We've got an opening in next year's range at the big toy chain we supply: a pink and white singing toy robot for ages three and up, driven with our usual 2.4 GHz handset. It should look as if it runs on tracks and wear a bow. It drives, spins on the spot, dances, sings, records what a child says and plays it back, and its eyes glow in several colours. Head, arms and hands are posed by hand and have to stay where they're put, even with a pencil (10 g) laid in a hand. The head should turn at least 40 degrees each way and the arms swing through at least 40. Plan on 100,000 a year. The chain goes through the range with us every year and drops whatever comes back broken or dead, so design against that.

It has to stay within 125 mm wide, 105 deep and 150 high, and under 250 g. It's for smooth indoor floors, at 0.15 to 0.25 m/s, so that a small child can steer it. We need 1.6 hours of mixed play on a charge, reckoned at 1.1 W average, and it charges from an ordinary USB Type-C plug. The battery must be replaceable, but only with a screwdriver, and the opened toy mustn't shed a loose screw. EN 71-1 applies: anything a child can grip has to take the 0.34 N m torque test and the 90 N pull. It'll also get dropped, and floor dust and hair mustn't stop it.

We run our own toolroom, plastics shop, printing and assembly lines. Around us are the usual suppliers for castings, stampings, springs, turned and wire parts, rubber, textiles, electronics and packaging.

---

## What a three-year-old does to it

Three loads size the structure:

- **Twist:** 0.34 N m on the head and on each arm.
- **Pull:** 90 N, worst at the nose of a track unit, 45 mm ahead of the robot's middle.
- **Holding a pose:** a 10 g pencil 45 mm from the shoulder needs 0.010 × 9.81 × 45 = 4.4 mN m. The arm's own weight, about 6 g at 25 mm, adds 1.5. The shoulder must hold at least 6 mN m.

Driving is the light duty. At 220 g each driven wheel carries at most 1.1 N.

## Getting a motor into a track

| Choice | Taken | Alternative | Why it loses |
|---|---|---|---|
| Running gear | A driven wheel and two idlers hidden in a rigid, track-shaped pod | Real rubber tracks | About 223 mm of moving belt a side, with a nip at each end for fingers and hair |
| Motor place | One in each pod | Both in the body, end to end | 2 × (25 + 8 mm shaft) = 66 mm; the body is 52 mm wide inside |
| Motor direction | Along the pod, with a crown gear | Across it, with spur gears only | 33 mm of motor and shaft need 36 mm pods, and the robot grows to 128 mm; the limit is 125 |
| Posed joints | Squeezed rubber rings | Click detents | They hold only at their steps |

The motor is a flat size 130, 20 × 15 × 25 mm. Across the 27.4 mm pod lie the gearbox, then the 4.8 mm wheel, then the outer wall, with 0.5 mm on each side of the wheel.

The 27 mm tyre stands 0.3 mm below the 12 mm idlers, so on a flat floor it always carries weight. The price is poor climbing. With the front idler up on a step and the rear one on the floor, the tyre lifts once the step passes about 0.6 mm.

## Gears for a walking pace

The motor gives 5,600 rpm and 1.2 mN m at stall on 3.7 V. With only 8:24 and 10:36 the robot would run at 0.73 m/s. A second 10:36 stage makes the ratio 3 × 3.6 × 3.6 = 38.9. The wheel then turns at 144 rpm, which is 0.20 m/s.

Stall torque at the wheel is 1.2 × 38.9 × 0.65 = 30 mN m, or 2.2 N at the tread. That is twice the weight on the wheel, so the tyre slips on the floor before the motor stalls.

The gears sit in their own closed box, because the pod is open to the floor at the tyre and idlers. The box's two halves are mirror images. Each serves as lid on one side of the robot and as base on the other, so two moulds make both gearboxes. The output gear comes within 0.4 mm of the pod's floor, which leaves no room for the box's wall, so the box dips into a slot there.

In a fall on the side the motor would push on the gearbox lid. A rib of the outer pod shell, 0.2 mm off the motor's flat, limits how far it can push.

## Joints that hold and can't be wrung off

Neck, shoulders and wrists each squeeze a greased ring of 1.5 mm cord. At neck and shoulder the gap is nominally 1.3 mm, a squeeze of 13 %; the draft of the body's sides adds a little at the shoulder. I estimate 15 to 40 mN m at the shoulder, against the 6 needed.

The rings can't take 0.34 N m, so neck and shoulders have hard stops:

- **Shoulder:** an acetal flange on the arm's peg carries a lug, which meets the end of a body rib 9.6 mm from the axis: 0.34 / 0.0096 = 35 N. The ribs allow 45 degrees.
- **Upper arm:** a 7.5 mm tube with 1.4 mm walls, section modulus 35 mm³, so 340 / 35 = 10 MPa in bending.
- **Neck:** a lug meets two arcs in the head at about 12 mm radius, with 28 N. They allow 45 degrees each way and protect the four eye wires inside.

The neck collar also sets how high the head sits. Measured along the neck's axis from the body's top, a raised claw reaches at most 13.1 mm, however its wrist is turned. With its underside only 3.5 mm up, the head would catch the claw in turning. The collar is therefore 10 mm taller, which puts the underside at 13.5 mm.

## Pods that stay on

Each pod has a collar that sits in the body's side, a lug and a boss. One screw clamps the lug between the body's halves, and a second goes into the boss. Rails on the body bear on the pod's face out to 22 mm before and behind the middle.

Pulled outward at the nose, the pod pivots on the rear rail. If the lug alone resists, it sees 90 × 67 / 36.75 = 164 N. Its section beside the hole is 2.5 × 3.5 mm, so the stress is 19 MPa.

## Sound, battery and wiring in a 55 mm body

The body splits into front and back, so neck, arms and pods are laid into the seam and trapped.

- **Cell:** 3.7 V, 0.5 Ah, in a walled bay at the bottom of the body. Its cover hooks in by two toes and closes with one screw. The screw's 1.6 mm waist runs in a 1.9 mm hole that its 2.3 mm thread can't slip through.
- **Speaker:** 28 mm, on a closed ring that opens only to the belly slot. The back of the cone sounds through ten slots low in the back.
- **Boards:** main board in front. The rear board carries record switch, microphone, power switch, USB socket and charger. The eye board has a red, a green and a blue LED for each eye.
- **Leads:** motor leads enter the pod by a 4.8 × 3.3 mm hole that passes their plug. The two boards are linked by 100 mm of lead, enough to plug in with the back 50 mm off.

## Forty-one mouldings

At 100,000 a year every plastic piece is injection moulded.

| Pieces | Material | Process and what it asks |
|---|---|---|
| Body, head and pod shells | ABS | Moulded; 1.5 mm walls, lap joints, about 3.5 degrees where mould halves close on each other |
| Arms, gearbox, trim, well rings | ABS | Moulded; gates on edges or hidden faces |
| Pinion, compound gear, wheels, idlers, shoulder flange | Acetal | Moulded; slides well on steel and nylon |
| Crown and output gears | PA6 | Moulded; unlike the acetal that they mesh with |
| Tyre | TPE | Moulded; stretched over a bead on the wheel |
| Eye lenses | Pale blue PC | Moulded; must be milky to spread the light, and less blue if red looks dull |
| Drive axle | C10C steel | Cut from wire, knurled under gear and wheel |
| Boards | FR4 | Etched and reflowed; parts with pins soldered afterwards |
| Motors, cell, speaker, microphone, switches, USB socket, rings, pins, screws | As sold | Bought |

All 33 screws are 2.3 mm tapping screws, in four lengths plus the captive one.

## Closing it up, and opening it again

Pods, arms and head are built first. Speaker and main board go into the front half, then arms, head and pods. The leads are plugged in, six screws draw the back on, and a ring is glued into the mouth of each screw's well. The cell and its cover come last.

Changing the cell takes one screw. Six more open the body. Without the rings these six could drop out of the opened back, and a child could swallow one. A ring's 3.4 mm hole passes a 3 mm screwdriver, but not the screw's 4.4 mm head. The screws need at most 9.5 mm to leave their threads and have at least 11.6 mm before they meet the rings. That frees the back, and the screws stay in it. The arms are bonded, so a broken one is replaced whole.

## Against the brief

| Target | Verdict |
|---|---|
| 125 × 105 × 150 mm | Met: 111 wide, about 92 deep with an arm level, 141 high and a few mm more with the head turned |
| Under 250 g | Met by estimate: 220 g |
| 0.15 to 0.25 m/s | Running free, 0.165 at 3.0 V to 0.23 at 4.2 V; under load to be tested. If load takes over 9 % at 3.0 V, it needs a faster motor, throttled on a full cell |
| 1.6 h at 1.1 W | To be tested: 3.7 × 0.5 / 1.1 = 1.68 h if a new cell gives its full rated charge; an aged cell will fall short, so cell and bay must grow unless the buyer counts the 1.6 h for a new cell only |
| Head 40 degrees each way | Met, 45, with the arms in any pose: the head's underside is 13.5 mm up the neck's axis, and a raised claw reaches 13.1, at a point outside the head's swing |
| Arms 40 degrees | Met, 45, whichever way the head is turned |
| Pose held with 10 g | To be tested; it rests on the rings' friction, which has yet to be worked out for neck and wrists, and for rubber that has crept |
| Screwdriver-only battery, no loose screw | Met at the battery cover, whose screw is captive. The six body screws are shut into their wells, with 4.4 mm heads behind 3.4 mm holes; shaking the opened back must still show that no screw or ring drops out |
| USB Type-C | Met for the socket; charging to be tested, since the circuit isn't drawn |
| Spin, dance, sing, record, coloured eyes | To be tested; the hardware is there, the software isn't written |
| 2.4 GHz handset | Not shown; the aerial is there, the receiver's circuit must be drawn |
| 0.34 N m torque | To be tested; 10 MPa in the upper arm, with the peg's dogs, claws, ears, bow and pods still to be reckoned |
| 90 N pull | To be tested; 19 MPa at the pod's lug without the notch at its hole. That notch and the lug's posts must be worked out before release, while head, arms, claws, ears and bow aren't worked out either |
| Drops, dust and hair | To be tested; the gears are enclosed, the idlers are not, and need guards if hair jams them |
| Nothing back dead | Not shown; motors, gears and rings need a life run |

The weak spots are my own trades, and they stay open. The unsprung idlers strand the robot on small edges; they must be sprung or raised, unless the buyer's floors have none. Nothing measures the wheels' turning, so dances run by the clock and drift; the buyer has to say whether that calls for wheel sensors. The cell has only 5 % in hand.

design.py (build123d, millimetres) builds the pieces and their assembly, and ends with product, the parts list, where each made piece names the folder of its shop programs. Its other words: bodies: what moves as one, the first standing still; joins: how the copies of a body hold; joints: a tree, each at 0 in the pose drawn; holds_by: the pair that keeps a setting, or hand, or load; stops: copies that meet at the end of a range; couples: gears, screws, belts and cables; rolls: how it runs on the floor; cables: drawn only; order: each copy with the way it comes from, and how far; show: about six seconds of the product at work; along: threaded on before the wire is fixed; yearly: how many are made in a year; spec: the ratings, loads, sizes and flows of such a product; turn: leaves its place by turning; drives: what moves each axis; tools: tool points with their payload. Part 1 of 3:

FILE: design.py
"""Remote-controlled singing robot: two geared drives in track-shaped pods; head, arms and claws are posed by hand."""
import functools
from math import acos, atan, atan2, cos, degrees, hypot, pi, radians, sin, sqrt, tan

from build123d import *


WALL = 1.5  # torso, head and pods
RIB = 1.1
DRAFT = 0.5  # ribs, bosses and bores
SHUT_OFF = 3.5  # sides of slots in which a mould's halves close on each other
INSIDE_R = WALL / 2  # where two walls meet
GATE_ROOM = 0.7  # pockets for the stubs of gates
LIP, LIP_H = 0.7, 0.7  # lap joint along each seam
PLAY = 0.05
SCREW, PILOT, CLEAR, BOSS, WELL, SEAT = 2.3, 1.8, 2.5, 4.6, 4.7, 1.3  # tapping screws and their bosses
WELL_WALL = 1.0
SHORT, MIDDLE, DEEP, LONG = 8, 10, 12, 14  # screw lengths: each has two diameters of thread in its boss

# Torso, in the robot's frame; its seam is the plane y = 0
TORSO_W, TORSO_TOP, TORSO_BOTTOM, BACK_Y = 55, 68, 10.5, 30
TORSO_BEVEL, TORSO_BLEND, TORSO_DRAFT = (7, 5), 2.5, 1.5
FRONT_SIDE = [(-17, 67.7, 8), (-34.5, 33.6, 14), (-33, 11.1, 19)]  # corners of the side view: y, z, radius
BACK_SIDE = [(BACK_Y, 11, 8), (BACK_Y, 61, 8)]
CHEST_AT, CHEST_LEAN, CHEST_BLEND, CHEST_FLARE = (0, -26.7, 53), 27, 3, (55, 28)  # flare: at the sides and below, and above
CHEST_PAD, FRAME, FRAME_T, FRAME_R, PANEL = (32, 31), (29.4, 28.6), 1.2, (1.5, 3.5), (22.6, 24.6)
FRAME_TAB_X, FRAME_TAB_Y, FRAME_TAB_L, PANEL_BEVEL = 13.2, 1, 7, 20
BELLY_Y, BELLY_SLOT, BELLY_SLOT_Z = -34, (10, 1.5), 28.4
BELLY_SLOT_DEEP = 3.8
DOOR_W, DOOR_TOP = 27.8, 25.5
DOOR_END, DOOR_SCREW_Y, DOOR_RIBS, NAIL_W = 21.6, 17.2, (-17.5, 1), 6
DOOR_PIVOT, DOOR_SWING = (-33.7, 25.4), 40  # the cover swings out about its top edge
TOE_X, TOE_T, TOE_IN, TOE_OUT, TOE_WRAP, TOE_H = 11, 2, 3.45, 7, 60, 4.5  # its two toes, about that edge
TOE_SLOT = (-30.65, -26.5)
DOOR_SEAT, DOOR_WEB, WAIST_D, WAIST_L = 12.9, 1, 1.6, 6.5  # the captive screw's waist runs in a web of the cover
DOOR_JOINT = DOOR_SEAT + WAIST_L
BAY_WALL, BAY_END = 1.2, 11.9  # the battery bay
LEDGE_X, LEDGE_Y, LEDGE_TOP = 12.3, -15, 13.5  # the cover's seat along both sides of the bay
SOCKET, SOCKET_AT, SOCKET_OUT, SOCKET_PITCH, PLUG_OUT = (6.6, 5, 10), (-7.5, 15.4), 6, 2, 2.5  # the cell's connector in the bay's end wall, with room for the cell to swell
BACK_PAD, BACK_PAD_Z, BACK_PAD_H = (35, 35), 37, 1
PANEL_Y = BACK_Y + BACK_PAD_H
BUTTON, BUTTON_Z, BUTTON_SUNK = (31, 11.5), 42, 0.2
BUTTON_TRAVEL, BUTTON_FLOAT = 0.25, 0.3  # the switch's stroke, and the room that keeps the wall from holding it down
GROOVE, GROOVE_Z = (27, 1), 50.8
MIC_HOLE, MIC_AT = (-4.2, 28.9), (-3.5, 29.8)
USB_AT, USB_PORT = (-9.8, 24.5), (9.5, 3.8)  # opening for a USB Type-C plug
SWITCH_AT, SWITCH_PORT = (8.8, 24.2), (9.4, 4.4)
SLIDER_FLOAT = 0.15
GRILLE, GRILLE_X, GRILLE_Z = (3.4, 1.1), [3 * k - 13.5 for k in range(10)], 15.3  # sound slots low in the back, which widen outward
MOUNT_Y, MOUNT_Z, MOUNT_H, MOUNT_SWELL = (-16, 9), (17, 35.5), 2.6, 1  # each pod's collar, in the torso's side; it swells toward the seam
LUG_AT, LUG_T, LUG_W = (20, 20), 2.5, 6  # its lug, clamped between the torso's halves
STUD_AT, STUD_L, STUD_W = (20, 28), 11, 5.2  # its boss, screwed to the back
HEEL_Y, HEEL_Z = 22, (19, 32.5)  # rails on which the pod's face bears
CHEST_SCREW_AT, CHEST_JOINT, TORSO_SEAT = (16.2, 56), -11, 2.5
TORSO_POSTS = [((s * x, z), y) for s in (-1, 1) for (x, z), y in ((CHEST_SCREW_AT, CHEST_JOINT), (LUG_AT, MOUNT_Y[0]))]  # of the front: place and end
TORSO_WELLS = [((s * x, z), y) for s in (-1, 1) for (x, z), y in ((CHEST_SCREW_AT, CHEST_JOINT), (LUG_AT, MOUNT_Y[0] + LUG_T), (STUD_AT, MOUNT_Y[1]))]  # of the back
WELL_RING_D, WELL_RING_HOLE, WELL_RING_T, WELL_RING_Y = 5.6, 3.4, 2, 25  # in each well's mouth; passes a screwdriver, but not a screw's head
SPEAKER_Y, SPEAKER_Z = -23.5, 40.9
CELL, CELL_Y = (25, 37, 6), -25.6
FOAM, FOAM_Y, FOAM_Z = (11, 14, 5), -8, 15.6  # on the cover; it holds the cell against the bay's roof, squeezed by 27 %
BOARD_T, BOARD_R, AERIAL_HOLE = 1.2, 2, 0.7
MAIN_BOARD, MAIN_Y, MAIN_Z, MAIN_HOLES = (44, 25), -15.5, 39.8, [(-19, 0), (19, 0)]
MAIN_PLUGS = {"link": (0, -9.2), "eyes": (0, 9.2), "left": (-18.2, -8.8), "right": (18.2, -8.8), "speaker": (-18.2, 8.8), "aerial": (20, 10)}
REAR_PLUGS = {"cell": (-7.5, 10.4), "link": (0, 10.4)}
REAR_BOARD, REAR_Y, REAR_Z, REAR_HOLES = (30.6, 28), 22.5, 33.5, [(-11.5, -1.3), (11.5, -1.3)]

# Head, about the middle of its seam; the neck's axis leans back
NECK_LEAN, NECK_RANGE, HEAD_Z = 12, 45, 22.5
HEAD_SPAN = 17.6  # centres of the round sides
HEAD_SIDE = [(18.1, -27, 0.8), (19, -4, 150), (16.8, 30.5, 14)]  # radius, y, blend
HEAD_FRONT, HEAD_BACK, FACE_OPENING, REVEAL = -27.6, 31.5, 14.9, 0.3
HEAD_SCREWS = [(s * x, y) for s in (-1, 1) for x, y in ((27, -13), (26, 17))]
HEAD_JOINT = -3  # where the wells meet the posts
FACE_Y, FACE_R, FACE_RIM, FACE_FLAT = -27.15, 17.6, 3.1, 0.7
CHEEK_H, CHEEK_L = 23, 5.3
EYE_X, EYE_D, EYE_RING = 18, 22, 25.6
EYE_BOARD, EYE_BOARD_Z, EYE_HOLES = (45, 22), -11.6, [(0, -7.5), (0, 7.5)]
LENS_SEAT, LENS_T = FACE_FLAT - WALL, 1.1
CUP_T = 1.2  # the light cup's wall
EAR_X, EAR_D, EAR_H, CAP_D, CAP_H, CAP_SEAT = 36.6, 24, 5.2, 13, 6.5, 3
CAP_GAP = 0.5  # the groove round each cap takes the stub of its gate
ANCHOR, ANCHOR_SEAT, ANCHOR_L = 5, 2.55, 8  # the ear anchor
BAND_W, BAND_T, BAND_TOP, BAND_R = 8, 1.7, 29.1, 19.5
BOW_AT, BOW_TILT, BOW_T, KNOT_D = (-26.3, -1, 28), 17, 6, 11.6
BOW_WING = [(0.5, 0, 0), (17.5, -14.8, 7), (20.8, 0, 13), (17.5, 14.8, 7)]
COLLAR_R, COLLAR_TOP, COLLAR_FOOT, COLLAR_FLANGE = 11.9, 3.4, 60.5, 14
JOURNAL_D, HUB_TOP, NECK_SCREW_X, NECK_LUG, COLLAR_KEY = 14, 7, 4.5, 30, (34, 3.4)
NECK_STOP, RETAINER_T = 45, 1.6
NECK_RISE = 10  # the collar lifts the head over a raised claw
RING_CORD, RING_GAP, WRIST_GAP = 1.5, 1.3, 1.15  # friction rings: 70 Shore A in the arms, 50 in the neck; rings and thrust faces are greased
RING_LEAD, RING_RAMP = 0.35, 2  # chamfer and ramp with which a shell rides up on a ring as it closes

# Arms: x along the upper arm, z toward the torso
SHOULDER_X, SHOULDER_Z, BALL_D = 35.6, 57, 16.3
UPPER_ARM, UPPER_D, UPPER_BLEND, ELBOW_BEND = 16, 7.5, 2.5, 27
FOREARM, FOREARM_D, WRIST_D, ARM_WALL = 12, 13.6, 12.6, 1.4
BALL_FLAT, DISC_D, DISC_H = 5.8, 8.5, 1.2
LEFT_RAISE, RIGHT_RAISE, LEFT_ROLL, RIGHT_ROLL = -7, 15, 90, 0
ARM_LOW, ARM_HIGH = -29, 16  # the upper arm at its stops: just short of the pod, and with the claw still below the head
ARM_MIDDLE = (ARM_LOW + ARM_HIGH) / 2
PEG_D, DOG_H, FLANGE_D, FLANGE_T, LUG_R, ARM_STOP = 8, 1.8, 11.4, 2.9, 11.5, 6
PEG_ROOT = SHOULDER_X - TORSO_W / 2 - PLAY
PEG_END = PEG_ROOT + PLAY + WALL + RING_GAP
STEM_D, STEM_FLANGE = 5, 7.5
CLAW_W = 11.4
CLAW_JAW = [(1.5, 3.8, 0), (7.4, 8.2, 1.5), (14, 8.5, 6), (18.4, 6.9, 0.6), (17.9, 5, 0.6), (13.6, 6.5, 4), (8.4, 6.3, 1), (5.8, 2.8, 1)]

# Pods, about their middles: x toward the back, y up, z outward; the right pod is the left one mirrored
POD_X, POD_Z, POD_SPAN, POD_R, POD_W, POD_EDGE, POD_DRAFT = 41.3, 21, 26.3, 18.7, 27.4, 5, 2
POD_SCREWS, POD_JOINT = [(-27, 0), (18.3, -11.2), (39.4, 3)], -6.7
COVER_W, COVER_EDGE, COVER_CROWN, COVER_END, COVER_TAIL, COVER_R, COVER_BLEND = 19.4, 0.9, 1.5, 6, 32, 5, 0.6
NOTCH, NOTCH_TURN = 1.2, 72.5  # in the seam, under the cover's nose
COVER_TABS, TAB_L, TAB_T, COVER_GAP = [(20, 0), (-20, 0), (-POD_SPAN, 55)], 5, 1.4, 0.1  # x and the angle round the nose
RING_SPAN, RING_R, RING_IN, RING_FLOOR = 25, 10.8, 5, 10.9
RING_PEGS, RING_PEG_D, RING_PEG_END = [(x, y) for x in (-22, 22) for y in (-7.8, 7.8)], 1.8, 9.7
RING_HOLE_D, RING_END_PLAY = 2.2, 0.15  # the dished seat locates the ring; its pegs stand free in their holes, which the glue fills
LEAD_HOLE, LEAD_AT = (4.8, 3.3), (-10.8, 11.45)  # passes the motor's JST SH plug, 4 x 2.8, clear of the gearbox
IDLER_D, IDLER_W, IDLER_X, IDLER_LIFT, IDLER_PIN, IDLER_SLOT = 12, 10.6, 27.5, 0.3, (2, 22), (14.4, 15.6)
IDLER_RUN = 0.25  # play on the pin and at each side
IDLER_Y = IDLER_D / 2 + IDLER_LIFT - POD_Z
TYRE_D, RIM_D, TYRE_W, WHEEL_Z, WHEEL_SLOT = 27, 22, 4.8, 4.1, 20.6

# Drive: 8:24, 10:36, 10:36 in module 0.5
MODULE, PINION, CROWN, SMALL, LARGE, SHIFT, BACKLASH = 0.5, 8, 24, 10, 36, 0.35, 0.06
RATIO = CROWN / PINION * (LARGE / SMALL) ** 2
CENTRES = MODULE * (SMALL + LARGE) / 2
MOTOR_D, MOTOR_FLATS, MOTOR_L, MOTOR_CAP, MOTOR_BOSS, MOTOR_TAIL, MOTOR_SHAFT = 20, 15, 25, 5, 6, 10, 8  # size 130
MOTOR_RPM, MOTOR_STALL = 5600, 0.0012  # at 3.7 V; N m
MOTOR_X, MOTOR_Y, BOX_Z = 8.7, 4, -4.15  # the motor's face and axis; the gearbox is split there
MOTOR_RIB, MOTOR_RIB_X, MOTOR_STOP_Y, MOTOR_STOP_GAP = (16, RIB), MOTOR_X + 11, 5.6, 0.2  # the pod shells' ribs at the motor's flats; the outer one lies behind the pod ring
BOX_H, BOX_WALL, BOX_EARS, EAR_T = 7.75, 1.2, [(-17, 11.2), (11.6, -10.8)], 1.9
SUMP_H, SUMP_SLOT = 4.95, 11.6  # the box is shallower round the output gear, and reaches into a slot in the pod's floor
CROWN_AT, AXLE_AT = (-1.5, MOTOR_Y), (-2, TYRE_D / 2 - POD_Z)
GEAR_PIN, AXLE_D, AXLE_L, RUN, PRESS = (1.5, 14), 2, 20.5, 0.15, 0.02  # all greased; the axle's knurls bite into gear and wheel
PAD_FACE = BOX_H - BOX_WALL - 0.6  # bosses for the pins, from the split
GEAR_FLOOR = BOX_Z - PAD_FACE + 0.1
GEAR_ROOM = 2 * PAD_FACE - 0.4  # the gears' length, with their end play
SMALL_TIP = 3.1
GEAR_W, OUTPUT_W, SMALL_L, PINION_AT, PINION_L, PINION_BORE = 1.8, 3, 6.2, 2, 4.6, 1.94
AXLE_PAD = OUTPUT_W + 0.15  # the axle's bearings, from the split
CROWN_ROOT, CROWN_TIP = 2.65, 1.68  # the face teeth, from the motor's axis

# Bought units, from their data sheets
SPEAKER_D = 28  # outside diameter
SPEAKER_H = 5  # depth over all
SPEAKER_RIM = 2  # width of the gasket on the rim
SPEAKER_RIM_H = 0.6  # gasket thickness
SPEAKER_TRAY = 2.6  # basket depth, rim to floor
SPEAKER_FLOOR = 22  # diameter of the basket's floor
SPEAKER_CUP = 13.5  # magnet cup diameter
SPEAKER_VENT = 2.2  # vents in the floor
ELECTRET_MIC_D = 6  # diameter of the can
ELECTRET_MIC_H = 5  # height of the can, without terminals and cloth (0.2)
ELECTRET_MIC_FELT = 4.4  # diameter of the dust cloth
ELECTRET_MIC_PORT = 0.8  # sound hole under the cloth
ELECTRET_MIC_PITCH = 2.54  # between the terminals
ELECTRET_MIC_PAD = 1.3  # solder pad
ELECTRET_MIC_PAD_T = 0.2  # how far the solder stands out behind
ELECTRET_MIC_PIN_D = 0.4  # pin diameter (a capsule without pins: within the solder)
ELECTRET_MIC_PIN_L = 2  # how far the pins stand out behind (without pins: the solder's height)
SLIDE_SWITCH_L = 8.6  # body length along the travel
SLIDE_SWITCH_W = 4.4  # body width
SLIDE_SWITCH_H = 4.5  # body height, along the lever
SLIDE_SWITCH_TURN = 0  # 0: lever up from the board, 90: lever level with the board
SLIDE_SWITCH_MID = 2.25  # height of the body's middle above the board
SLIDE_SWITCH_LEVER = 2  # how far the lever stands out
SLIDE_SWITCH_LEVER_X = 2  # lever size along the travel
SLIDE_SWITCH_LEVER_Y = 1.5  # lever size across
SLIDE_SWITCH_TRAVEL = 2  # travel from one position to the next
SLIDE_SWITCH_WAYS = 2  # positions
SLIDE_SWITCH_PINS = [[-2, 0], [0, 0], [2, 0]]  # pins' places on the board, x and y
SLIDE_SWITCH_PEGS = [-4.1, 4.1]  # x of the frame's solder legs, if it has them
SLIDE_SWITCH_PIN = 0.6  # pin width
SWITCH_PINS = [(x, 1.5) for x in SLIDE_SWITCH_PEGS] + [(x, 0.9) for x, _ in SLIDE_SWITCH_PINS]  # holes in the board: x, diameter
MIC_PINS = (-ELECTRET_MIC_PITCH / 2, ELECTRET_MIC_PITCH / 2)
USB_LEGS = [(x, y) for x in (-2.4, 2.4) for y in (-2.15, 2.15)]


def bearing(a, b):
    return degrees(atan2(b[1] - a[1], b[0] - a[0]))


def toward(start, length, angle):
    return start[0] + length * cos(radians(angle)), start[1] + length * sin(radians(angle))


def slope(angle):
    return tan(radians(angle))


COMPOUND_AT = toward(CROWN_AT, CENTRES, bearing(CROWN_AT, AXLE_AT) - degrees(acos(hypot(CROWN_AT[0] - AXLE_AT[0], CROWN_AT[1] - AXLE_AT[1]) / 2 / CENTRES)))
ADD, CUT, KEEP = Mode.ADD, Mode.SUBTRACT, Mode.INTERSECT
UP = (Align.CENTER, Align.CENTER, Align.MIN)
FORWARD = Plane.XZ  # sketches seen from the front
BACKWARD = Plane((0, 0, 0), (-1, 0, 0), (0, 1, 0))  # and from behind
CHEST = Plane(CHEST_AT, (1, 0, 0), (0, -cos(radians(CHEST_LEAN)), sin(radians(CHEST_LEAN))))
NECK = Pos(0, 0, TORSO_TOP) * Rot(-NECK_LEAN, 0, 0)
HUB = NECK * Pos(0, 0, NECK_RISE)  # from here the head and its bearing are measured
ROOF = Pos(0, 0, DOOR_TOP + BELLY_Y * slope(DRAFT)) * Rot(-DRAFT, 0, 0)  # of the battery bay
ELBOW = Pos(UPPER_ARM, 0, 0) * Rot(0, 0, ELBOW_BEND)


# Features that the pieces share

def outline(corners, inset=0):
    """A face through anticlockwise corners (x, y, radius), its sides moved in by inset."""
    spots, runs = [Vector(x, y) for x, y, _ in corners], []
    for k, (spot, (_, _, radius)) in enumerate(zip(spots, corners)):
        a, b = (spot - spots[k - 1]).normalized(), (spots[(k + 1) % len(spots)] - spot).normalized()
        left = Vector(-a.Y - b.Y, a.X + b.X) / (1 + a.dot(b))
        turn = atan2(a.cross(b).Z, a.dot(b))
        way = 1 if turn > 0 else -1
        spot, radius = spot + left * inset, radius and radius - way * inset
        leg = radius * tan(abs(turn) / 2)
        runs.append([spot - a * leg, spot + (left - left.normalized()) * radius * way, spot + b * leg] if radius > 0.05 else [spot])
    edges = []
    for before, run in zip(runs[-1:] + runs, runs):
        edges.append(Edge.make_line(before[-1], run[0]))
        if len(run) > 1:
            edges.append(Edge.make_three_point_arc(*run))
    return Face(Wire(edges))


def polygon(*points):
    """A face through points (x, y) or (x, y, radius)."""
    return outline([(*point, 0)[:3] for point in points])


def racetrack(section, span, half=False):
    """A section (radius, height) carried round a slot whose centres lie at +-span on x; half: the side of +y only."""
    end = Pos(span, 0, 0) * Plane.XZ.location * section
    quarter = Solid.revolve(end, 90, Axis((span, 0, 0), (0, 0, 1)))
    if half:
        bend = quarter
    else:
        bend = Solid.revolve(end.rotate(Axis((span, 0, 0), (0, 0, 1)), -90), 180, Axis((span, 0, 0), (0, 0, 1)))
    straight = Solid.extrude(end.rotate(Axis((span, 0, 0), (0, 0, 1)), 90), (-2 * span, 0, 0))
    others = [bend.mirror(Plane.YZ)] + ([] if half else [straight.mirror(Plane.XZ)])
    return straight.fuse(bend, *others).clean()


def turned(*points):
    """A solid of revolution about z from its section (radius, height[, blend])."""
    return Solid.revolve(Plane.XZ.location * polygon(*points), 360, Axis.Z)


def pin(d, start, end, at=(0, 0), plane=Plane.XY, draft=DRAFT):
    """A round boss or hole along the plane's normal: d across at end, wider toward start."""
    base = Plane(plane.from_local_coords((*at, start)), plane.x_dir, plane.z_dir * (1 if end > start else -1))
    length = abs(end - start)
    return Solid.make_cone(d / 2 + length * slope(draft), d / 2, length, base) if draft else Solid.make_cylinder(d / 2, length, base)


def bar(size, start, end, at=(0, 0), plane=Plane.XY, draft=DRAFT, turn=0):
    """A rib or slot along the plane's normal: of that size at end, wider toward start."""
    grow = abs(end - start) * slope(draft)
    base = plane.location * Pos(*at, start) * Rot(0, 0, turn) * Rot(-90 if end < start else 90, 0, 0)
    w, h = size
    wedge = Solid.make_wedge(w + 2 * grow, abs(end - start), h + 2 * grow, grow, grow, w + grow, h + grow)
    return base * Pos(-w / 2 - grow, 0, -h / 2 - grow) * wedge


def block(x, y, z):
    """A box between two values on each axis."""
    return Pos(min(x), min(y), min(z)) * Solid.make_box(*(abs(b - a) for a, b in (x, y, z)))


def slot(length, width, start, end, at=(0, 0), plane=Plane.XY, draft=0):
    """A solid with round ends along the plane's normal: of that size at end, wider toward start."""
    r = width / 2
    section = polygon((0, start), (r + abs(end - start) * slope(draft), start), (r, end), (0, end))
    return plane.location * Pos(*at) * racetrack(section, length / 2 - r)


def sector(inner, outer, middle, angle, start, end, draft=0):
    """A lug between two radii about z, wider toward start."""
    grow = (end - start) * slope(draft)
    return Solid.revolve(Plane.XZ.location * polygon((inner - grow, start), (outer + grow, start), (outer, end), (inner, end)), angle, Axis.Z).rotate(Axis.Z, middle - angle / 2)


def lip(seam, plane, way=1):
    """The tongue of a lap joint on a seam, which seam(inset) outlines."""
    return Solid.extrude(plane.location * (seam(WALL - LIP - 0.02) - seam(WALL - 0.02)).face(), plane.z_dir * way * LIP_H)


def rebate(seam, plane, way=1):
    """The room for that tongue in the other shell."""
    return Solid.extrude(plane.location * seam(WALL - LIP - 0.02 - PLAY), plane.z_dir * way * (LIP_H + 0.1))


def well_boss(start, joint, at, plane=Plane.XY):
    """The tube round a sunk screw, from the wall to the joint."""
    return pin(WELL + 2 * WELL_WALL, start, joint, at, plane)


def well(start, joint, at, plane=Plane.XY, seat=SEAT, hole=CLEAR):
    """The room for a sunk screw's head and shank."""
    way = 1 if joint > start else -1
    return pin(WELL, start, joint - way * seat, at, plane).fuse(pin(hole, joint - way * (seat + 1), joint + way * 0.5, at, plane, 0))


def pilot(mouth, end, at, plane=Plane.XY):
    """A tapping screw's hole with its lead-in."""
    way, r = 1 if end > mouth else -1, PILOT / 2 + 0.04
    return plane.location * Pos(*at) * turned((0, mouth), (r + 0.3, mouth), (r, mouth + way * 0.3), (r - abs(end - mouth) * slope(DRAFT), end), (0, end))


def bore(d, mouth, end, at=(0, 0), lead=0.25):
    """A hole for a steel pin, with its lead-in."""
    return Pos(*at) * turned((0, mouth), (d / 2 + lead, mouth), (d / 2, mouth + lead), (d / 2, end), (0, end))


def mirrored(shape):
    with BuildPart() as piece:
        add(mirror(shape, Plane.XY, mode=Mode.PRIVATE))
    return piece.part


# Torso

@functools.cache
def torso_skin(way, inset=0):
    """The front (-1) or back (1) half of the torso as a solid."""
    corners = FRONT_SIDE if way < 0 else BACK_SIDE
    beyond = [(-20 * way, z - (corner[1] - z) * 20 / abs(corner[0]), 8) for corner, z in zip((corners[-1], corners[0]), (TORSO_BOTTOM, TORSO_TOP)[::-way])]
    across = TORSO_BEVEL[0] + inset * (tan(atan(TORSO_BEVEL[1] / TORSO_BEVEL[0]) / 2) - 1)
    half = TORSO_W / 2 - inset
    with BuildPart() as skin:
        extrude(Plane.YZ.location * outline(corners + beyond, inset), half + 1, both=True)
        for end in (0, -1):
            side = skin.faces().sort_by(Axis.X)[end]
            chamfer(side.edges(), (across + 1) * TORSO_BEVEL[1] / TORSO_BEVEL[0], across + 1, reference=side)
        taper = slope(TORSO_DRAFT) * way
        extrude(polygon((-half - 40 * taper, -40), (half + 40 * taper, -40), (half - 40 * taper, 40), (-half + 40 * taper, 40)), 80, mode=KEEP)
        if inset in (0, WALL):
            fillet([edge for edge in skin.edges() if abs(edge.start_point().X - edge.end_point().X) < 1.4], TORSO_BLEND - inset)
        split(bisect_by=FORWARD, keep=Keep.TOP if way < 0 else Keep.BOTTOM)
        if way < 0:  # the raised chest
            add(pad(CHEST, CHEST_PAD, 6, CHEST_FLARE, inset))
            if not inset:
                fillet(skin.edges(Select.NEW), CHEST_BLEND)
        else:  # the raised control panel
            add(pad(BACKWARD.offset(PANEL_Y).shift_origin((0, PANEL_Y, BACK_PAD_Z)), BACK_PAD, 2.5, (45, 45), inset))
    return skin.part


def pad(plane, size, depth, flare, inset):
    """A raised field whose top lies in the plane; flare: the slope of its sides and lower edge, and of its upper edge."""
    with BuildPart() as raised:
        for down in (depth, 0):
            side, upper = (down * slope(angle) - inset * slope((90 - angle) / 2) for angle in flare)
            with BuildSketch(plane.offset(-inset - down)), Locations((0, (upper - side) / 2)):
                RectangleRounded(size[0] + 2 * side, size[1] + side + upper, 3.5 + side)
        loft(ruled=True)
        if inset in (0, WALL):
            fillet(raised.faces().sort_by(Axis(plane.origin, plane.z_dir))[-1].edges(), INSIDE_R if inset else 1.2)
    return raised.part


def torso_seam(inset):
    (a, b), x = TORSO_BEVEL, TORSO_W / 2
    side = [(x - a, TORSO_BOTTOM), (x, TORSO_BOTTOM + b), (x, TORSO_TOP - b), (x - a, TORSO_TOP)]
    return outline([(*p, TORSO_BLEND) for p in side + [(-x, z) for x, z in side[::-1]]], inset)


def seam_openings(way):
    """Neck, shoulder and pod seats, half in each shell."""
    plane = BACKWARD if way > 0 else FORWARD
    seats, deep = [NECK * pin(2 * COLLAR_R + 0.2, -5, 4, draft=0)], abs(MOUNT_Y[way > 0]) + 2 * PLAY
    for side in (-1, 1):
        seats.append(pin(PEG_D + 0.3, side * (TORSO_W / 2 - 3), side * (TORSO_W / 2 + 2), (0, SHOULDER_Z), Plane.YZ, 0))
        seats.append(bar((5, MOUNT_Z[1] - MOUNT_Z[0] + 3 * PLAY), -2, deep, (side * TORSO_W / 2, sum(MOUNT_Z) / 2), plane, degrees(atan(MOUNT_SWELL / deep))))
    return seats


def ring_lead(d, reach, depth):
    """The lead-in for a friction ring on a wall's inner face z = 0, round a bore that the seam y = 0 halves; the wall lies toward +z."""
    ramp = Plane.YZ.offset(-reach).location * polygon((-1, -1), (RING_RAMP, -1), (RING_RAMP, -0.1), (0.3, depth), (-1, depth))
    return Solid.extrude(ramp, (2 * reach, 0, 0)).fuse(turned((0, -1), (d / 2 + RING_LEAD + 0.2, -1), (d / 2 + RING_LEAD + 0.2, -0.2), (d / 2 - 0.1, RING_LEAD + 0.1), (0, RING_LEAD + 0.1)))


def shoulder_leads(way):
    lead = ring_lead(PEG_D + 0.3, PEG_D / 2 + RING_CORD + 0.1, LIP + 0.1)
    return [Plane((s * (TORSO_W / 2 - WALL), 0, SHOULDER_Z), (0, 0, -s * way), (s, 0, 0)).location * lead for s in (-1, 1)]


def heels(way):
    """Rails that make up the side's draft, so that each pod's face bears before and behind its collar."""
    start = abs(MOUNT_Y[way > 0])
    x = POD_X - POD_W / 2 - 0.5 - (HEEL_Y - start) * slope(DRAFT)
    return [bar((1, 1.2), start, HEEL_Y, (s * x, z), BACKWARD if way > 0 else FORWARD) for s in (-1, 1) for z in HEEL_Z]


def torso_ribs(way):
    """Ribs that carry the neck collar and hold its keys, and the stops of the arms."""
    plane = BACKWARD if way > 0 else FORWARD
    with BuildPart() as ribs:
        for side in (-1, 1):
            add(bar((RIB - 0.1, 14), 30, 2, (side * 6, COLLAR_FOOT + 3), plane))
            add(bar((5.4, RIB + 0.2), 30, ARM_STOP + 0.03, (side * (TORSO_W / 2 - 2.5), SHOULDER_Z - LUG_R + 1.9), plane))
            add(bar((RIB, 5), 30, COLLAR_KEY[1] / 2 + 0.25, (side * (COLLAR_KEY[0] / 2 - 1.4), TORSO_TOP - 1), plane))
        add(block((-9, 9), (-COLLAR_FLANGE - 1.5, COLLAR_FLANGE + 1), (COLLAR_FOOT - PLAY, 75)), mode=CUT)
    return ribs.part


def bay(grow=0, end=BAY_END):
    """The battery bay, a tunnel that narrows toward the back; the bottom cover closes it."""
    with BuildPart() as tunnel:
        add(bar((DOOR_W + 2 * (grow - (end - BELLY_Y) * slope(DRAFT)), 2 * (DOOR_TOP + grow - (end - BELLY_Y) * slope(DRAFT))), -60, end, plane=BACKWARD))
        fillet(tunnel.edges().filter_by(lambda edge: edge.length > 55 and edge.center().Z > 20), 1.6 + grow)
    return tunnel.part


def door_side(inset):
    """The bottom cover's side view: the belly and the floor."""
    return Plane.YZ.location * outline(FRONT_SIDE + [(0, TORSO_BOTTOM, 0), (BACK_Y, BACK_SIDE[0][1], 0), (BACK_Y, TORSO_TOP, 0)], inset)


def door_room(inset):
    """All that lies so far inside the belly and the floor."""
    return Solid.extrude(Pos(-TORSO_W / 2, 0, 0) * door_side(inset), (TORSO_W, 0, 0))


def bay_fittings():
    """The ledges on which the cover closes, and its screw's boss, which stands out from the end wall."""
    height, wall = DOOR_TOP + 0.7 - DOOR_JOINT, BAY_END + BAY_WALL / 2
    with BuildPart() as fittings:
        for s in (-1, 1):
            add(bar((2, 4), wall, LEDGE_Y, (s * (LEDGE_X + 1), LEDGE_TOP - 2), BACKWARD))
        add(door_room(WALL + PLAY), mode=KEEP)
        add(bar((BOSS + 0.1, height - 0.1), wall, DOOR_SCREW_Y, (0, DOOR_JOINT + height / 2), BACKWARD))
        add(pin(BOSS, DOOR_JOINT, DOOR_JOINT + height, (0, DOOR_SCREW_Y), draft=0))
    return fittings.part


def bay_openings():
    """The socket's notch, which the cover closes from below, and the coring of the screw boss's neck."""
    x, z = behind(SOCKET_AT)
    return [bar((SOCKET[0] + PLAY, SOCKET[1] + PLAY + 1), BAY_END - 1, BAY_END + BAY_WALL, (x, z - 0.5), BACKWARD),
            bar((BOSS - 2 * BAY_WALL, 4.2), BAY_END - 1, DOOR_SCREW_Y - BOSS / 2, (0, DOOR_JOINT + 3.3), BACKWARD)]


def toe_slots(foot=DOOR_TOP - 1):
    """Slots in the bay's roof, through which the cover's toes swing up."""
    return [block((s * (TOE_X - TOE_T / 2 - 0.2), s * (TOE_X + TOE_T / 2 + 0.2)), TOE_SLOT, (foot, DOOR_TOP + BAY_WALL)) for s in (-1, 1)]


def sound_way():
    """The belly slot, which runs on as a groove in the floor of the speaker's chamber."""
    return slot(*(size - 2 * BELLY_SLOT_DEEP * slope(SHUT_OFF) for size in BELLY_SLOT), 36, -BELLY_Y - BELLY_SLOT_DEEP, (0, BELLY_SLOT_Z), FORWARD, SHUT_OFF)


def frame_slots():
    at = CHEST.from_local_coords((0, FRAME_TAB_Y, -1))
    return [block((x - RIB / 2 - PLAY, x + RIB / 2 + PLAY), (at.Y - 4, at.Y + 5), (at.Z - FRAME_TAB_L / 2 - 0.6, at.Z + FRAME_TAB_L / 2 + 0.2)) for x in (-FRAME_TAB_X, FRAME_TAB_X)]


def speaker_seat():
    """A closed ring under the speaker's rim, on a saddle that carries the belly slot, with three fingers."""
    r, top = SPEAKER_D / 2, -SPEAKER_Y
    with BuildPart() as seat:
        add(pin(2 * r - 0.4, 36, top, (0, SPEAKER_Z), FORWARD))
        add(bar((BELLY_SLOT[0] + 2.4, 4), 36, top, (0, DOOR_TOP + 2.5), FORWARD))
        for angle in (20, 90, 160):
            add(bar((2.2, 2.4), 36, top - 2, toward((0, SPEAKER_Z), r + 0.3, angle), FORWARD, turn=angle))
        add(pin(2 * r + 0.2, top - 3, top, (0, SPEAKER_Z), FORWARD), mode=CUT)
        add(pin(2 * r - 2.6, top - 1, 37, (0, SPEAKER_Z), FORWARD), mode=CUT)
    return seat.part


def make_torso_front():
    posts = TORSO_POSTS + [((x, MAIN_Z + z), MAIN_Y) for x, z in MAIN_HOLES]
    with BuildPart() as inside:
        add(torso_ribs(-1))
        add(speaker_seat())
        for at, end in posts:
            add(pin(BOSS, 36, -end, at, FORWARD))
        for s in (-1, 1):
            add(bar((13, RIB - 0.1), 36, 0.3 - MOUNT_Y[0], (s * (LUG_AT[0] + 0.5), LUG_AT[1]), FORWARD))  # ties the pod's post to the bay and the side
            add(pin(2 * TOE_IN - 0.3, s * (TOE_X - TOE_T / 2 - 0.2), s * (TOE_X + TOE_T / 2 + 0.2), DOOR_PIVOT, Plane.YZ, 0))  # knuckle under the cover's toe
        add(bay(BAY_WALL, BAY_END + BAY_WALL))
        add(torso_skin(-1, WALL / 2).fuse(door_room(WALL + PLAY) & block((-20, 20), (-0.1, BACK_Y), (0, 30))), mode=KEEP)  # the bay runs on into the back half
    with BuildPart() as shell:
        add(torso_skin(-1))
        add(torso_skin(-1, WALL), mode=CUT)
        add(rebate(torso_seam, FORWARD), mode=CUT)
        add(inside.part)
        add(heels(-1))
        add(bay(), mode=CUT)
        add(bay_fittings())
        add(bay_openings() + toe_slots(), mode=CUT)
        add(pilot(DOOR_JOINT, DOOR_TOP + 1, (0, DOOR_SCREW_Y)), mode=CUT)
        add(seam_openings(-1) + shoulder_leads(-1), mode=CUT)
        add(frame_slots(), mode=CUT)
        add(sound_way(), mode=CUT)
        for at, end in posts:  # cored right down to the wall
            add(pilot(-end, 36, at, FORWARD) & torso_skin(-1, WALL), mode=CUT)
    return shell.part


def behind(at):
    """A point (x, z) as seen from behind."""
    return -at[0], at[1]


def back_openings(start=PANEL_Y + 2, end=PANEL_Y - 3):
    return [slot(BUTTON[0] + 0.4, BUTTON[1] + 0.4, start, end, (0, BUTTON_Z), BACKWARD),
            pin(1, start, end, behind(MIC_HOLE), BACKWARD, 0),
            *(Solid.extrude(BACKWARD.offset(start).location * Pos(*behind(at)) * rounded_box(*size, r), (0, end - start, 0)) for at, size, r in ((USB_AT, USB_PORT, 1.4), (SWITCH_AT, SWITCH_PORT, 0.6)))]


def grille():
    return [BACKWARD.location * Pos(x, GRILLE_Z) * Rot(0, 0, 90) * slot(*GRILLE, BACK_Y + 2, BACK_Y - 6, draft=SHUT_OFF) for x in GRILLE_X]


def rounded_box(w, h, r):
    return polygon((-w / 2, -h / 2, r), (w / 2, -h / 2, r), (w / 2, h / 2, r), (-w / 2, h / 2, r))


def door_tail(start, height, inset=0):
    """Behind the torso's seam the bottom cover narrows faster than the bay."""
    end = DOOR_END - inset
    return bar((DOOR_W + 2 * (BELLY_Y * slope(DRAFT) - end * slope(SHUT_OFF) - inset), height), start, end, (0, TORSO_BOTTOM), BACKWARD, SHUT_OFF)


def door_notch():
    """The bottom cover's place in the back, with a pocket for its gate that also takes a fingernail."""
    return door_tail(-2, 6).fuse(bar((NAIL_W, 5), DOOR_END - 1, DOOR_END + GATE_ROOM, (0, TORSO_BOTTOM), BACKWARD, SHUT_OFF))


def make_torso_back():
    with BuildPart() as inside:
        add(torso_ribs(1))
        for x, z in REAR_HOLES:
            add(pin(BOSS, 32, REAR_Y, (x, REAR_Z + z), BACKWARD))
        for at, end in TORSO_WELLS:
            add(well_boss(32, end, at, BACKWARD))
        for s in (-1, 1):  # the pod's two wells are tied to each other and to the side
            add(bar((3.4, 3), 32, MOUNT_Y[1] + 0.3, (s * LUG_AT[0], (LUG_AT[1] + STUD_AT[1]) / 2), BACKWARD))
            for x, z in (LUG_AT, STUD_AT):
                add(bar((5, RIB - 0.1), 32, MOUNT_Y[1] + 0.3, (s * (x + 4.5), z), BACKWARD))
        add(torso_skin(1, WALL / 2).fuse(block((-25, 25), (MOUNT_Y[0], 0.1), (15, 62))), mode=KEEP)
    with BuildPart() as shell:
        add(torso_skin(1))
        add(torso_skin(1, WALL), mode=CUT)
        add(lip(torso_seam, FORWARD))
        add(inside.part)
        add(heels(1))
        add(seam_openings(1) + shoulder_leads(1), mode=CUT)
        add(door_notch(), mode=CUT)
        add(block((-DOOR_W / 2 - BAY_WALL, DOOR_W / 2 + BAY_WALL), (-2, 0), (TORSO_BOTTOM, TORSO_BOTTOM + 3)), mode=CUT)
        add(back_openings() + grille(), mode=CUT)
        add(slot(*GROOVE, PANEL_Y + 1, PANEL_Y - 0.5, (0, GROOVE_Z), BACKWARD), mode=CUT)
        for at, end in TORSO_WELLS:
            add(well(33, end, at, BACKWARD, TORSO_SEAT), mode=CUT)
            add(pin(WELL_RING_D + 2 * PLAY, 33, WELL_RING_Y, at, BACKWARD), mode=CUT)
        for x, z in REAR_HOLES:
            add(pilot(REAR_Y, PANEL_Y - 1.2, (x, REAR_Z + z), BACKWARD), mode=CUT)
    return shell.part


def make_well_ring():
    """Keeps a torso screw in the opened back; z points out of the well."""
    with BuildPart() as ring:
        add(pin(WELL_RING_D, WELL_RING_T, 0))
        add(pin(WELL_RING_HOLE, WELL_RING_T + 1, -1), mode=CUT)
    return ring.part


def toe():
    """A hook that curls over a knuckle on the bay's roof, and the rib that it stands on, about x = 0."""
    (y, z), under = DOOR_PIVOT, DOOR_TOP - 0.15
    with BuildPart() as hook:
        with BuildSketch(Plane.YZ):
            with Locations(DOOR_PIVOT):
                Circle(TOE_OUT)
                Circle(TOE_IN, mode=CUT)
            add(polygon(DOOR_PIVOT, (y + TOE_OUT + 1, z), (y + TOE_OUT + 1, z + TOE_H), (y + TOE_H / slope(TOE_WRAP), z + TOE_H)), mode=KEEP)
            add(polygon((y, TORSO_BOTTOM), (y + TOE_OUT, TORSO_BOTTOM), (y + TOE_OUT, z), (y + TOE_IN, z), (y + TOE_IN, under), (y, under)))
        extrude(amount=TOE_T, both=True)
        add(bar((TOE_T - 0.1, 4 * TOE_OUT), TORSO_BOTTOM, z + TOE_H + 1, (0, y)), mode=KEEP)
    return hook.part


def make_bottom_cover():
    at, web = (0, DOOR_SCREW_Y), DOOR_SEAT + DOOR_WEB
    with BuildPart() as inside:  # toes, stops for the cell's end, cross ribs between the ledges and a table for the foam
        for s in (-1, 1):
            add(Pos(s * TOE_X, 0, 0) * toe())
            add(bar((4.4, RIB), TORSO_BOTTOM, DOOR_TOP - 2, (s * (TOE_X - 1.4), CELL_Y - 0.4 - RIB / 2)))
        for y in DOOR_RIBS:
            add(bar((2 * LEDGE_X - 1.2, RIB), TORSO_BOTTOM, LEDGE_TOP, (0, y)))
        for k in (-1, 0, 1):
            add(bar((RIB, FOAM[1]), TORSO_BOTTOM, FOAM_Z, (k * (FOAM[0] - RIB) / 2, FOAM_Y)))
        add(door_room(WALL / 2), mode=KEEP)
    with BuildPart() as cover:
        add(door_room(0))
        add(door_room(WALL), mode=CUT)
        add(bay(-0.15, DOOR_END), mode=KEEP)
        add(door_tail(-50, 40, 0.15), mode=KEEP)
        add(inside.part)
        add(well_boss(TORSO_BOTTOM + 1, web, at))  # the screw cuts its way through the web; undone, its thread stays in the tube above it
        add(pin(BOSS, web, DOOR_JOINT, at))
        add(pin(CLEAR, DOOR_JOINT + 1, web, at), mode=CUT)
        add(well(TORSO_BOTTOM - 1, web, at, seat=DOOR_WEB, hole=PILOT + 0.1), mode=CUT)
    return cover.part


def chest_outline(size, inset=0):
    w, h = size[0] / 2, size[1] / 2
    return outline([(-w, -h, FRAME_R[1]), (w, -h, FRAME_R[1]), (w, h, FRAME_R[0]), (-w, h, FRAME_R[0])], inset)


def panel_gate_room():
    """A pocket in the frame's back for the stub of the panel's gate."""
    return block((-3.2, 3.2), (-PANEL[1] / 2 - 0.2 - GATE_ROOM, 0), (0, GATE_ROOM))


def make_chest_frame():
    with BuildPart() as frame:
        extrude(chest_outline(FRAME), FRAME_T + 0.3)
        fillet(frame.faces().sort_by(Axis.Z)[-1].edges(), 0.9)
        extrude(Pos(0, 0.3) * rounded_box(PANEL[0] + 1.1, PANEL[1] + 1.1, 2.9), 3, taper=PANEL_BEVEL, mode=CUT)  # the bevel traps the panel
        add(panel_gate_room(), mode=CUT)
        for x in (-FRAME_TAB_X, FRAME_TAB_X):
            add(bar((RIB, FRAME_TAB_L), 0.3, -2.2, (x, FRAME_TAB_Y), draft=0))
    return frame.part


def make_chest_panel():
    with BuildPart() as panel:
        extrude(rounded_box(PANEL[0] + 1, PANEL[1] + 1, 2.9), FRAME_T + 0.3, taper=PANEL_BEVEL)
        extrude(Pos(0, 0, FRAME_T) * rounded_box(PANEL[0] - 2.6, PANEL[1] - 2.6, 1.6), 1, mode=CUT)
    return panel.part


def make_record_button():
    """z = 0 is the inside of the back wall."""
    face = WALL - BUTTON_SUNK  # a hand round the torso rests on the panel, not on the button
    with BuildPart() as button:
        add(slot(*BUTTON, -BUTTON_FLOAT, face))
        fillet(button.faces().sort_by(Axis.Z)[-1].edges(), 0.6)
        add(slot(BUTTON[0] + 2.4, BUTTON[1] + 2.4, -BUTTON_FLOAT - RIB, -BUTTON_FLOAT))
        add(slot(BUTTON[0] - 2.4, BUTTON[1] - 2.4, -2, face - 1.3), mode=CUT)
        add(bar((RIB, 3), face - 1, REAR_Y + 5 - PANEL_Y + WALL, draft=0))
        add(bar((3, RIB), face - 1, REAR_Y + 5 - PANEL_Y + WALL, draft=0))
    return button.part


def make_switch_slider():
    """z = 0 is the inside of the back wall."""
    w, h = SWITCH_PORT[0] - SLIDE_SWITCH_TRAVEL - 0.8, SWITCH_PORT[1] - 0.4  # the switch, not the opening, ends the stroke
    with BuildPart() as slider:
        extrude(rounded_box(w, h, 0.6), WALL + 0.2)
        for x in (-2, 0, 2):  # grip ridges
            add(bar((1, h - 0.8), WALL, WALL + 0.7, (x, 0), draft=10))
        extrude(Pos(0, 0, -SLIDER_FLOAT) * rounded_box(SWITCH_PORT[0] + SLIDE_SWITCH_TRAVEL + 0.6, h + 2, 0.6), -2.1)  # rides on the switch's frame
        extrude(rounded_box(w, h, 0.6), -1)
        add(block((-1.1, 1.1), (-0.9, 0.9), (-3, 0.3)), mode=CUT)
    return slider.part


def circuit_board(size, holes, pins=()):
    with BuildPart() as board:
        with BuildSketch():
            RectangleRounded(*size, BOARD_R)
            with Locations(*holes):
                Circle(CLEAR / 2, mode=CUT)
            for x, y, d in pins:
                with Locations((x, y)):
                    Circle(d / 2, mode=CUT)
        extrude(amount=BOARD_T)
    return board.part


def make_main_board():
    return circuit_board(MAIN_BOARD, MAIN_HOLES, [(*MAIN_PLUGS["aerial"], AERIAL_HOLE)])


def make_rear_board():
    switch = [(SWITCH_AT[0] + x, SWITCH_AT[1] - REAR_Z, d) for x, d in SWITCH_PINS]
    mic = [(MIC_AT[0] + x, MIC_AT[1] - REAR_Z, 0.8) for x in MIC_PINS]
    usb = [(USB_AT[0] + x, USB_AT[1] - REAR_Z + y, 1) for x, y in USB_LEGS]
    return circuit_board(REAR_BOARD, REAR_HOLES, switch + mic + usb)


def make_eye_board():
    return circuit_board(EYE_BOARD, EYE_HOLES)


# Head

@functools.cache
def head_skin(way, inset=0):
    """The upper (1) or lower (-1) half of the head as a solid."""
    section = outline([(-5, HEAD_FRONT - 0.15, 0), *HEAD_SIDE, (-5, HEAD_BACK + 0.25, 0)], inset) & polygon((0, -40), (30, -40), (30, 40), (0, 40))
    lower = racetrack(section.face(), HEAD_SPAN, half=True).rotate(Axis.X, -90)
    return lower if way < 0 else lower.mirror(Plane.XY)


def head_seam(inset):
    side = [(HEAD_SPAN, HEAD_FRONT, 0), *((HEAD_SPAN + r, y, blend) for r, y, blend in HEAD_SIDE), (HEAD_SPAN, HEAD_BACK, 0)]
    return outline(side + [(-x, y, r) for x, y, r in side[::-1]], inset)


def cheek(grow=0):
    """The room that the face plate's side tabs take, seen from the side."""
    h, end = CHEEK_H / 2 + grow, FACE_Y + CHEEK_L + grow
    corner = end - (h - 1) * slope(SHUT_OFF)
    side = polygon((FACE_Y - 4, -h - 2), (corner, -h + 1, 3), (end, 0, 0), (corner, h - 1, 3), (FACE_Y - 4, h + 2))
    return [Solid.extrude(Plane.YZ.offset(s * (HEAD_SPAN + 8)).location * side, (s * 14, 0, 0)) for s in (-1, 1)]


def head_openings():
    face = slot(2 * (HEAD_SPAN + FACE_OPENING), 2 * FACE_OPENING, -FACE_Y + 2, -FACE_Y - 3, plane=FORWARD)
    ears = [block((s * (EAR_X - 3.2), s * (EAR_X + 2)), (-ANCHOR / 2 - PLAY, ANCHOR / 2 + PLAY), (-ANCHOR / 2 - PLAY, ANCHOR / 2 + PLAY)) for s in (-1, 1)]
    return [face, *cheek(0.1), *ears]

def reveal():
    """The fine groove along the head's seam."""
    return Solid.extrude(Pos(0, 0, -REVEAL) * (head_seam(-0.5) - head_seam(REVEAL)).face(), (0, 0, 2 * REVEAL))


def anchor_ribs(way):
    """Ribs behind the ear anchors' flanges."""
    return [bar((RIB, 8), way * 16, way * (BOSS / 2 + 0.2), (s * (EAR_X - 4.5), 0)) for s in (-1, 1)]


def make_head_top():
    with BuildPart() as inside:
        for at in HEAD_SCREWS:
            add(pin(BOSS, 20, HEAD_JOINT, at))
        add(anchor_ribs(1))
        add(head_skin(1, WALL / 2).fuse(block((-32, 32), (-20, 22), (HEAD_JOINT - 1, 0.1))), mode=KEEP)
    with BuildPart() as shell:
        add(head_skin(1))
        add(head_skin(1, WALL), mode=CUT)
        add(rebate(head_seam, Plane.XY), mode=CUT)
        add(inside.part)
        add(head_openings(), mode=CUT)
        for at in HEAD_SCREWS:
            add(pilot(HEAD_JOINT, 20, at) & head_skin(1, WALL).fuse(pin(BOSS, HEAD_JOINT, 1, at)), mode=CUT)
    return shell.part


def make_head_bottom():
    floor = -HEAD_Z
    with BuildPart() as inside:
        for at in HEAD_SCREWS:
            add(well_boss(-20, HEAD_JOINT, at))
        add(anchor_ribs(-1))
        for s in (-1, 1):  # the neck's stops: arcs that the lug meets end on
            add(sector(11.4, 12.9, 90 + s * (NECK_RANGE + (NECK_LUG + NECK_STOP) / 2), NECK_STOP, floor + 3, floor + HUB_TOP + RING_GAP + RETAINER_T, DRAFT))
        add(head_skin(-1, WALL / 2), mode=KEEP)
    with BuildPart() as shell:
        add(head_skin(-1))
        add(head_skin(-1, WALL), mode=CUT)
        add(lip(head_seam, Plane.XY))
        add(reveal(), mode=CUT)
        add(inside.part)
        add(pin(JOURNAL_D + 4.4, floor + 4.4, floor + HUB_TOP))  # hub of the neck
        add(pin(JOURNAL_D + 6.4, floor + 4.9, floor + COLLAR_TOP, draft=0))
        add(pin(JOURNAL_D + 0.25, floor, floor + HUB_TOP + 1), mode=CUT)
        add(head_openings(), mode=CUT)
        for at in HEAD_SCREWS:
            add(well(-21, HEAD_JOINT, at), mode=CUT)
    return shell.part


def make_face_plate():
    """z points forward from the back of the rim."""
    r, flat, ring = FACE_R, FACE_FLAT, EYE_RING / 2
    spigot = FACE_OPENING - 0.1
    section = polygon((0, LENS_SEAT), (spigot - 1.2, LENS_SEAT), (spigot - 1.2, LENS_SEAT - LENS_T), (spigot, LENS_SEAT - LENS_T), (spigot, 0), (r + 0.3, 0), (r, FACE_RIM, 1.1), (r - 2.2, FACE_RIM, 0.8),
                      (r - 2.4, FACE_RIM - 1.3), (r - 3.5, FACE_RIM - 1.3, 0.5), (r - 3.7, flat), (0, flat))
    with BuildPart() as cheeks:
        add(racetrack(polygon((r - 1.1, 0), (r - 0.9, -CHEEK_L - 0.5), (r + 0.7, -CHEEK_L - 0.5), (r + 0.32, 0)), HEAD_SPAN))
        add(Compound([(FORWARD.location.inverse() * Pos(0, -FACE_Y, 0)) * c for c in cheek()]), mode=KEEP)
    with BuildPart() as face:
        add(racetrack(section, HEAD_SPAN))
        add(cheeks.part)
        with Locations((-EYE_X, 0), (EYE_X, 0)):
            add(turned((EYE_D / 2 - 1, 0), (ring, 0), (ring, flat + 1.4, 0.8), (EYE_D / 2 - 1, flat + 1.4)))
            add(turned((0, -2), (EYE_D / 2, -2), (EYE_D / 2, flat + 0.9), (EYE_D / 2 + 0.6, flat + 1.5), (0, flat + 1.5)), mode=CUT)
        for at in EYE_HOLES:
            add(pin(BOSS, LENS_SEAT, EYE_BOARD_Z, at))
            add(pilot(EYE_BOARD_Z, LENS_SEAT, at), mode=CUT)
    return face.part


def make_eye_lens():
    r, flange = EYE_D / 2 - 0.15, EYE_D / 2 + 1.1
    with BuildPart() as lens:
        with BuildSketch(Plane.XZ):
            with BuildLine():
                Polyline((r, 2), (r, 0), (flange, 0), (flange, -LENS_T), (r - 1.2, -LENS_T), (r - 1.2, 0.9))
                TangentArc((0, 1.5), (r - 1.2, 0.9), tangent=(1, 0))
                Line((0, 1.5), (0, 2.7))
                TangentArc((0, 2.7), (r, 2), tangent=(1, 0))
            make_face()
        revolve(axis=Axis.Z)
    return lens.part


def make_light_cup():
    """Two reflectors on a plate, whose rim holds the face behind the head's lip; z = 0 is the plate's front."""
    deep, r = EYE_BOARD_Z - LENS_SEAT + LENS_T, EYE_D / 2 - 0.8
    with BuildPart() as cup:
        add(slot(2 * (HEAD_SPAN + FACE_OPENING + 1.2), 2 * (FACE_OPENING + 1.2), -CUP_T, 0))
        with Locations((-EYE_X, 0), (EYE_X, 0)):
            add(turned((0, deep), (5.4, deep), (r + 1.4, 0), (0, 0)))
        fillet(cup.edges(Select.NEW).filter_by(lambda edge: abs(edge.center().Z + CUP_T) < 0.01), CUP_T / 2)
        with Locations((-EYE_X, 0), (EYE_X, 0)):
            add(turned((0, deep), (4.1, deep), (r, 0, 1.5 * CUP_T), (r + 1.2, 0), (r + 1.2, 1), (0, 1)), mode=CUT)
        for at in EYE_HOLES:
            add(pin(BOSS + 0.3, 1, -2, at, draft=0), mode=CUT)
    return cup.part


def make_headband():
    def arch(inset):
        x = EAR_X + BAND_T
        return outline([(-x, -10, 0), (x, -10, 0), (x, BAND_TOP, BAND_R), (-x, BAND_TOP, BAND_R)], inset)

    with BuildPart() as band:
        for way in (-1, 1):
            with BuildSketch(FORWARD) as strip:
                add(arch(0))
                add(arch(BAND_T), mode=CUT)
                with Locations((0, -4)):
                    Rectangle(100, 60, align=(Align.CENTER, Align.MIN), mode=KEEP)
            extrude(amount=way * BAND_W / 2, taper=1)
        add(pin(CLEAR, -50, 50, plane=Plane.YZ, draft=0), mode=CUT)
        add(pin(3.6, 0, BAND_W / 2, BOW_AT[::2], FORWARD))  # the bow's peg
        add(pin(3.6, 0, -BAND_W / 2, BOW_AT[::2], FORWARD))
        add(pin(2.2, BAND_W / 2, -BOW_AT[1] + BOW_T - 0.8, BOW_AT[::2], FORWARD, 0))
    return band.part


def band_room():
    """What the band takes out of the bow's back, in the bow's frame."""
    x = EAR_X + BAND_T
    arch = [outline([(-x, -10, 0), (x, -10, 0), (x, BAND_TOP, BAND_R), (-x, BAND_TOP, BAND_R)], inset) for inset in (-0.1, BAND_T + 0.1)]
    depth = BAND_W / 2 + BOW_AT[1]
    strip = Solid.extrude(Rot(0, 0, -BOW_TILT) * Pos(-BOW_AT[0], -BOW_AT[2], -1) * (arch[0] - arch[1]).face(), (0, 0, 1 + depth))
    return strip.fuse(block((-13, -3.2), (-10, 0), (-1, depth))).clean()  # it runs along the outer wing's lower edge


def bow_skin(inset=0):
    with BuildPart() as wing:
        extrude(outline(BOW_WING, inset), BOW_T - 1.2 * inset, taper=1.5)
        if not inset:
            fillet(wing.edges().group_by(Axis.Z)[-1], 0.6)
    with BuildPart() as skin:
        add(turned((0, 0), (KNOT_D / 2 - inset, 0), (KNOT_D / 2 - 0.2 - inset, BOW_T + 1.4 - inset, 2.2 - inset), (0, BOW_T + 1.7 - inset)))
        with PolarLocations(0, 2):
            add(wing.part)
    return skin.part


def make_bow():
    with BuildPart() as cushions:  # a groove runs round each wing
        for turn in (0, 180):
            extrude(Rot(0, 0, turn) * Pos(0, 0, BOW_T - 0.5) * (outline(BOW_WING, 1.4) - outline(BOW_WING, 2.1)).face(), 1)
        add(pin(KNOT_D, 0, 9, draft=0), mode=CUT)
    with BuildPart() as bow:
        add(bow_skin())
        add(cushions.part, mode=CUT)
        add(bow_skin(1.8), mode=CUT)
        add(pin(4.4, BOW_T + 0.8, BAND_W / 2 + BOW_AT[1]))
        add(band_room(), mode=CUT)
        add(pin(2.25, 0, BOW_T - 0.2, draft=0), mode=CUT)
    return bow.part


def ear_skin(inset=0):
    r = EAR_D / 2
    return turned((0, -6), (r + 0.5 - inset, -6), (r - 0.2 - inset, EAR_H - 2.2 - inset / 2, 1.5 - inset), (r - 3.2 - inset / 2, EAR_H - inset, 1.5 - inset), (0, EAR_H - inset))


def ear_trim(grow=0):
    """The head's round side, on which the cup's rim lies."""
    return pin(2 * (EAR_X - HEAD_SPAN + grow), -30, 30, (0, HEAD_SPAN - EAR_X), Plane.XZ.rotated((0, 0, 90)), 0)


def band_gap():
    return bar((BAND_W + 0.2, 12), -7, BAND_T + 0.1, (0, 9), draft=SHUT_OFF)


def make_ear_cup():
    """z points outward from the head's side."""
    with BuildPart() as cup:
        add(ear_skin())
        add(ear_skin(1.3), mode=CUT)
        add(pin(CAP_D + 2 * CAP_GAP + 2.2, EAR_H - 0.5, EAR_H - 1.9))
        add(pin(CAP_D + 2 * CAP_GAP, EAR_H + 1, EAR_H - 0.7, draft=0), mode=CUT)
        add(pin(WELL + 2.5, EAR_H, 0, draft=0), mode=CUT)
        add(ear_trim(), mode=CUT)
        add(band_gap(), mode=CUT)
    return cup.part


def make_ear_cap():
    r = WELL / 2
    with BuildPart() as cap:
        add(turned((CLEAR / 2, BAND_T), (r + 1.1, BAND_T), (r + 1.15, EAR_H - 0.7), (CAP_D / 2, EAR_H - 0.7), (CAP_D / 2, CAP_H - 0.3, 0.6), (r + 0.3, CAP_H), (r + 0.05, CAP_H - 0.3), (r, CAP_SEAT), (CLEAR / 2, CAP_SEAT)))
    return cap.part


def make_ear_anchor():
    with BuildPart() as anchor:
        add(block((-ANCHOR / 2, ANCHOR / 2), (-ANCHOR / 2, ANCHOR / 2), (-3, 0)))
        add(block((-4.5, 4.5), (-4, 4), (-ANCHOR_SEAT - 1.25, -ANCHOR_SEAT)))
        add(pin(BOSS, -3.5, -ANCHOR_L))
        add(pilot(0, -ANCHOR_L, (0, 0)), mode=CUT)
    return anchor.part


def collar_flange(top, bottom):
    """A slab that follows the underside of the torso's top, in the neck's frame."""
    ridge = lambda down: [(y, TORSO_TOP + (z - TORSO_TOP) * y / end - down) for y, (end, z, _) in ((-30, FRONT_SIDE[0]), (0, FRONT_SIDE[0]), (30, BACK_SIDE[1]))]
    return NECK.inverse() * Solid.extrude(Plane.YZ.offset(-40).location * polygon(*ridge(bottom), *ridge(top)[::-1]), (80, 0, 0))
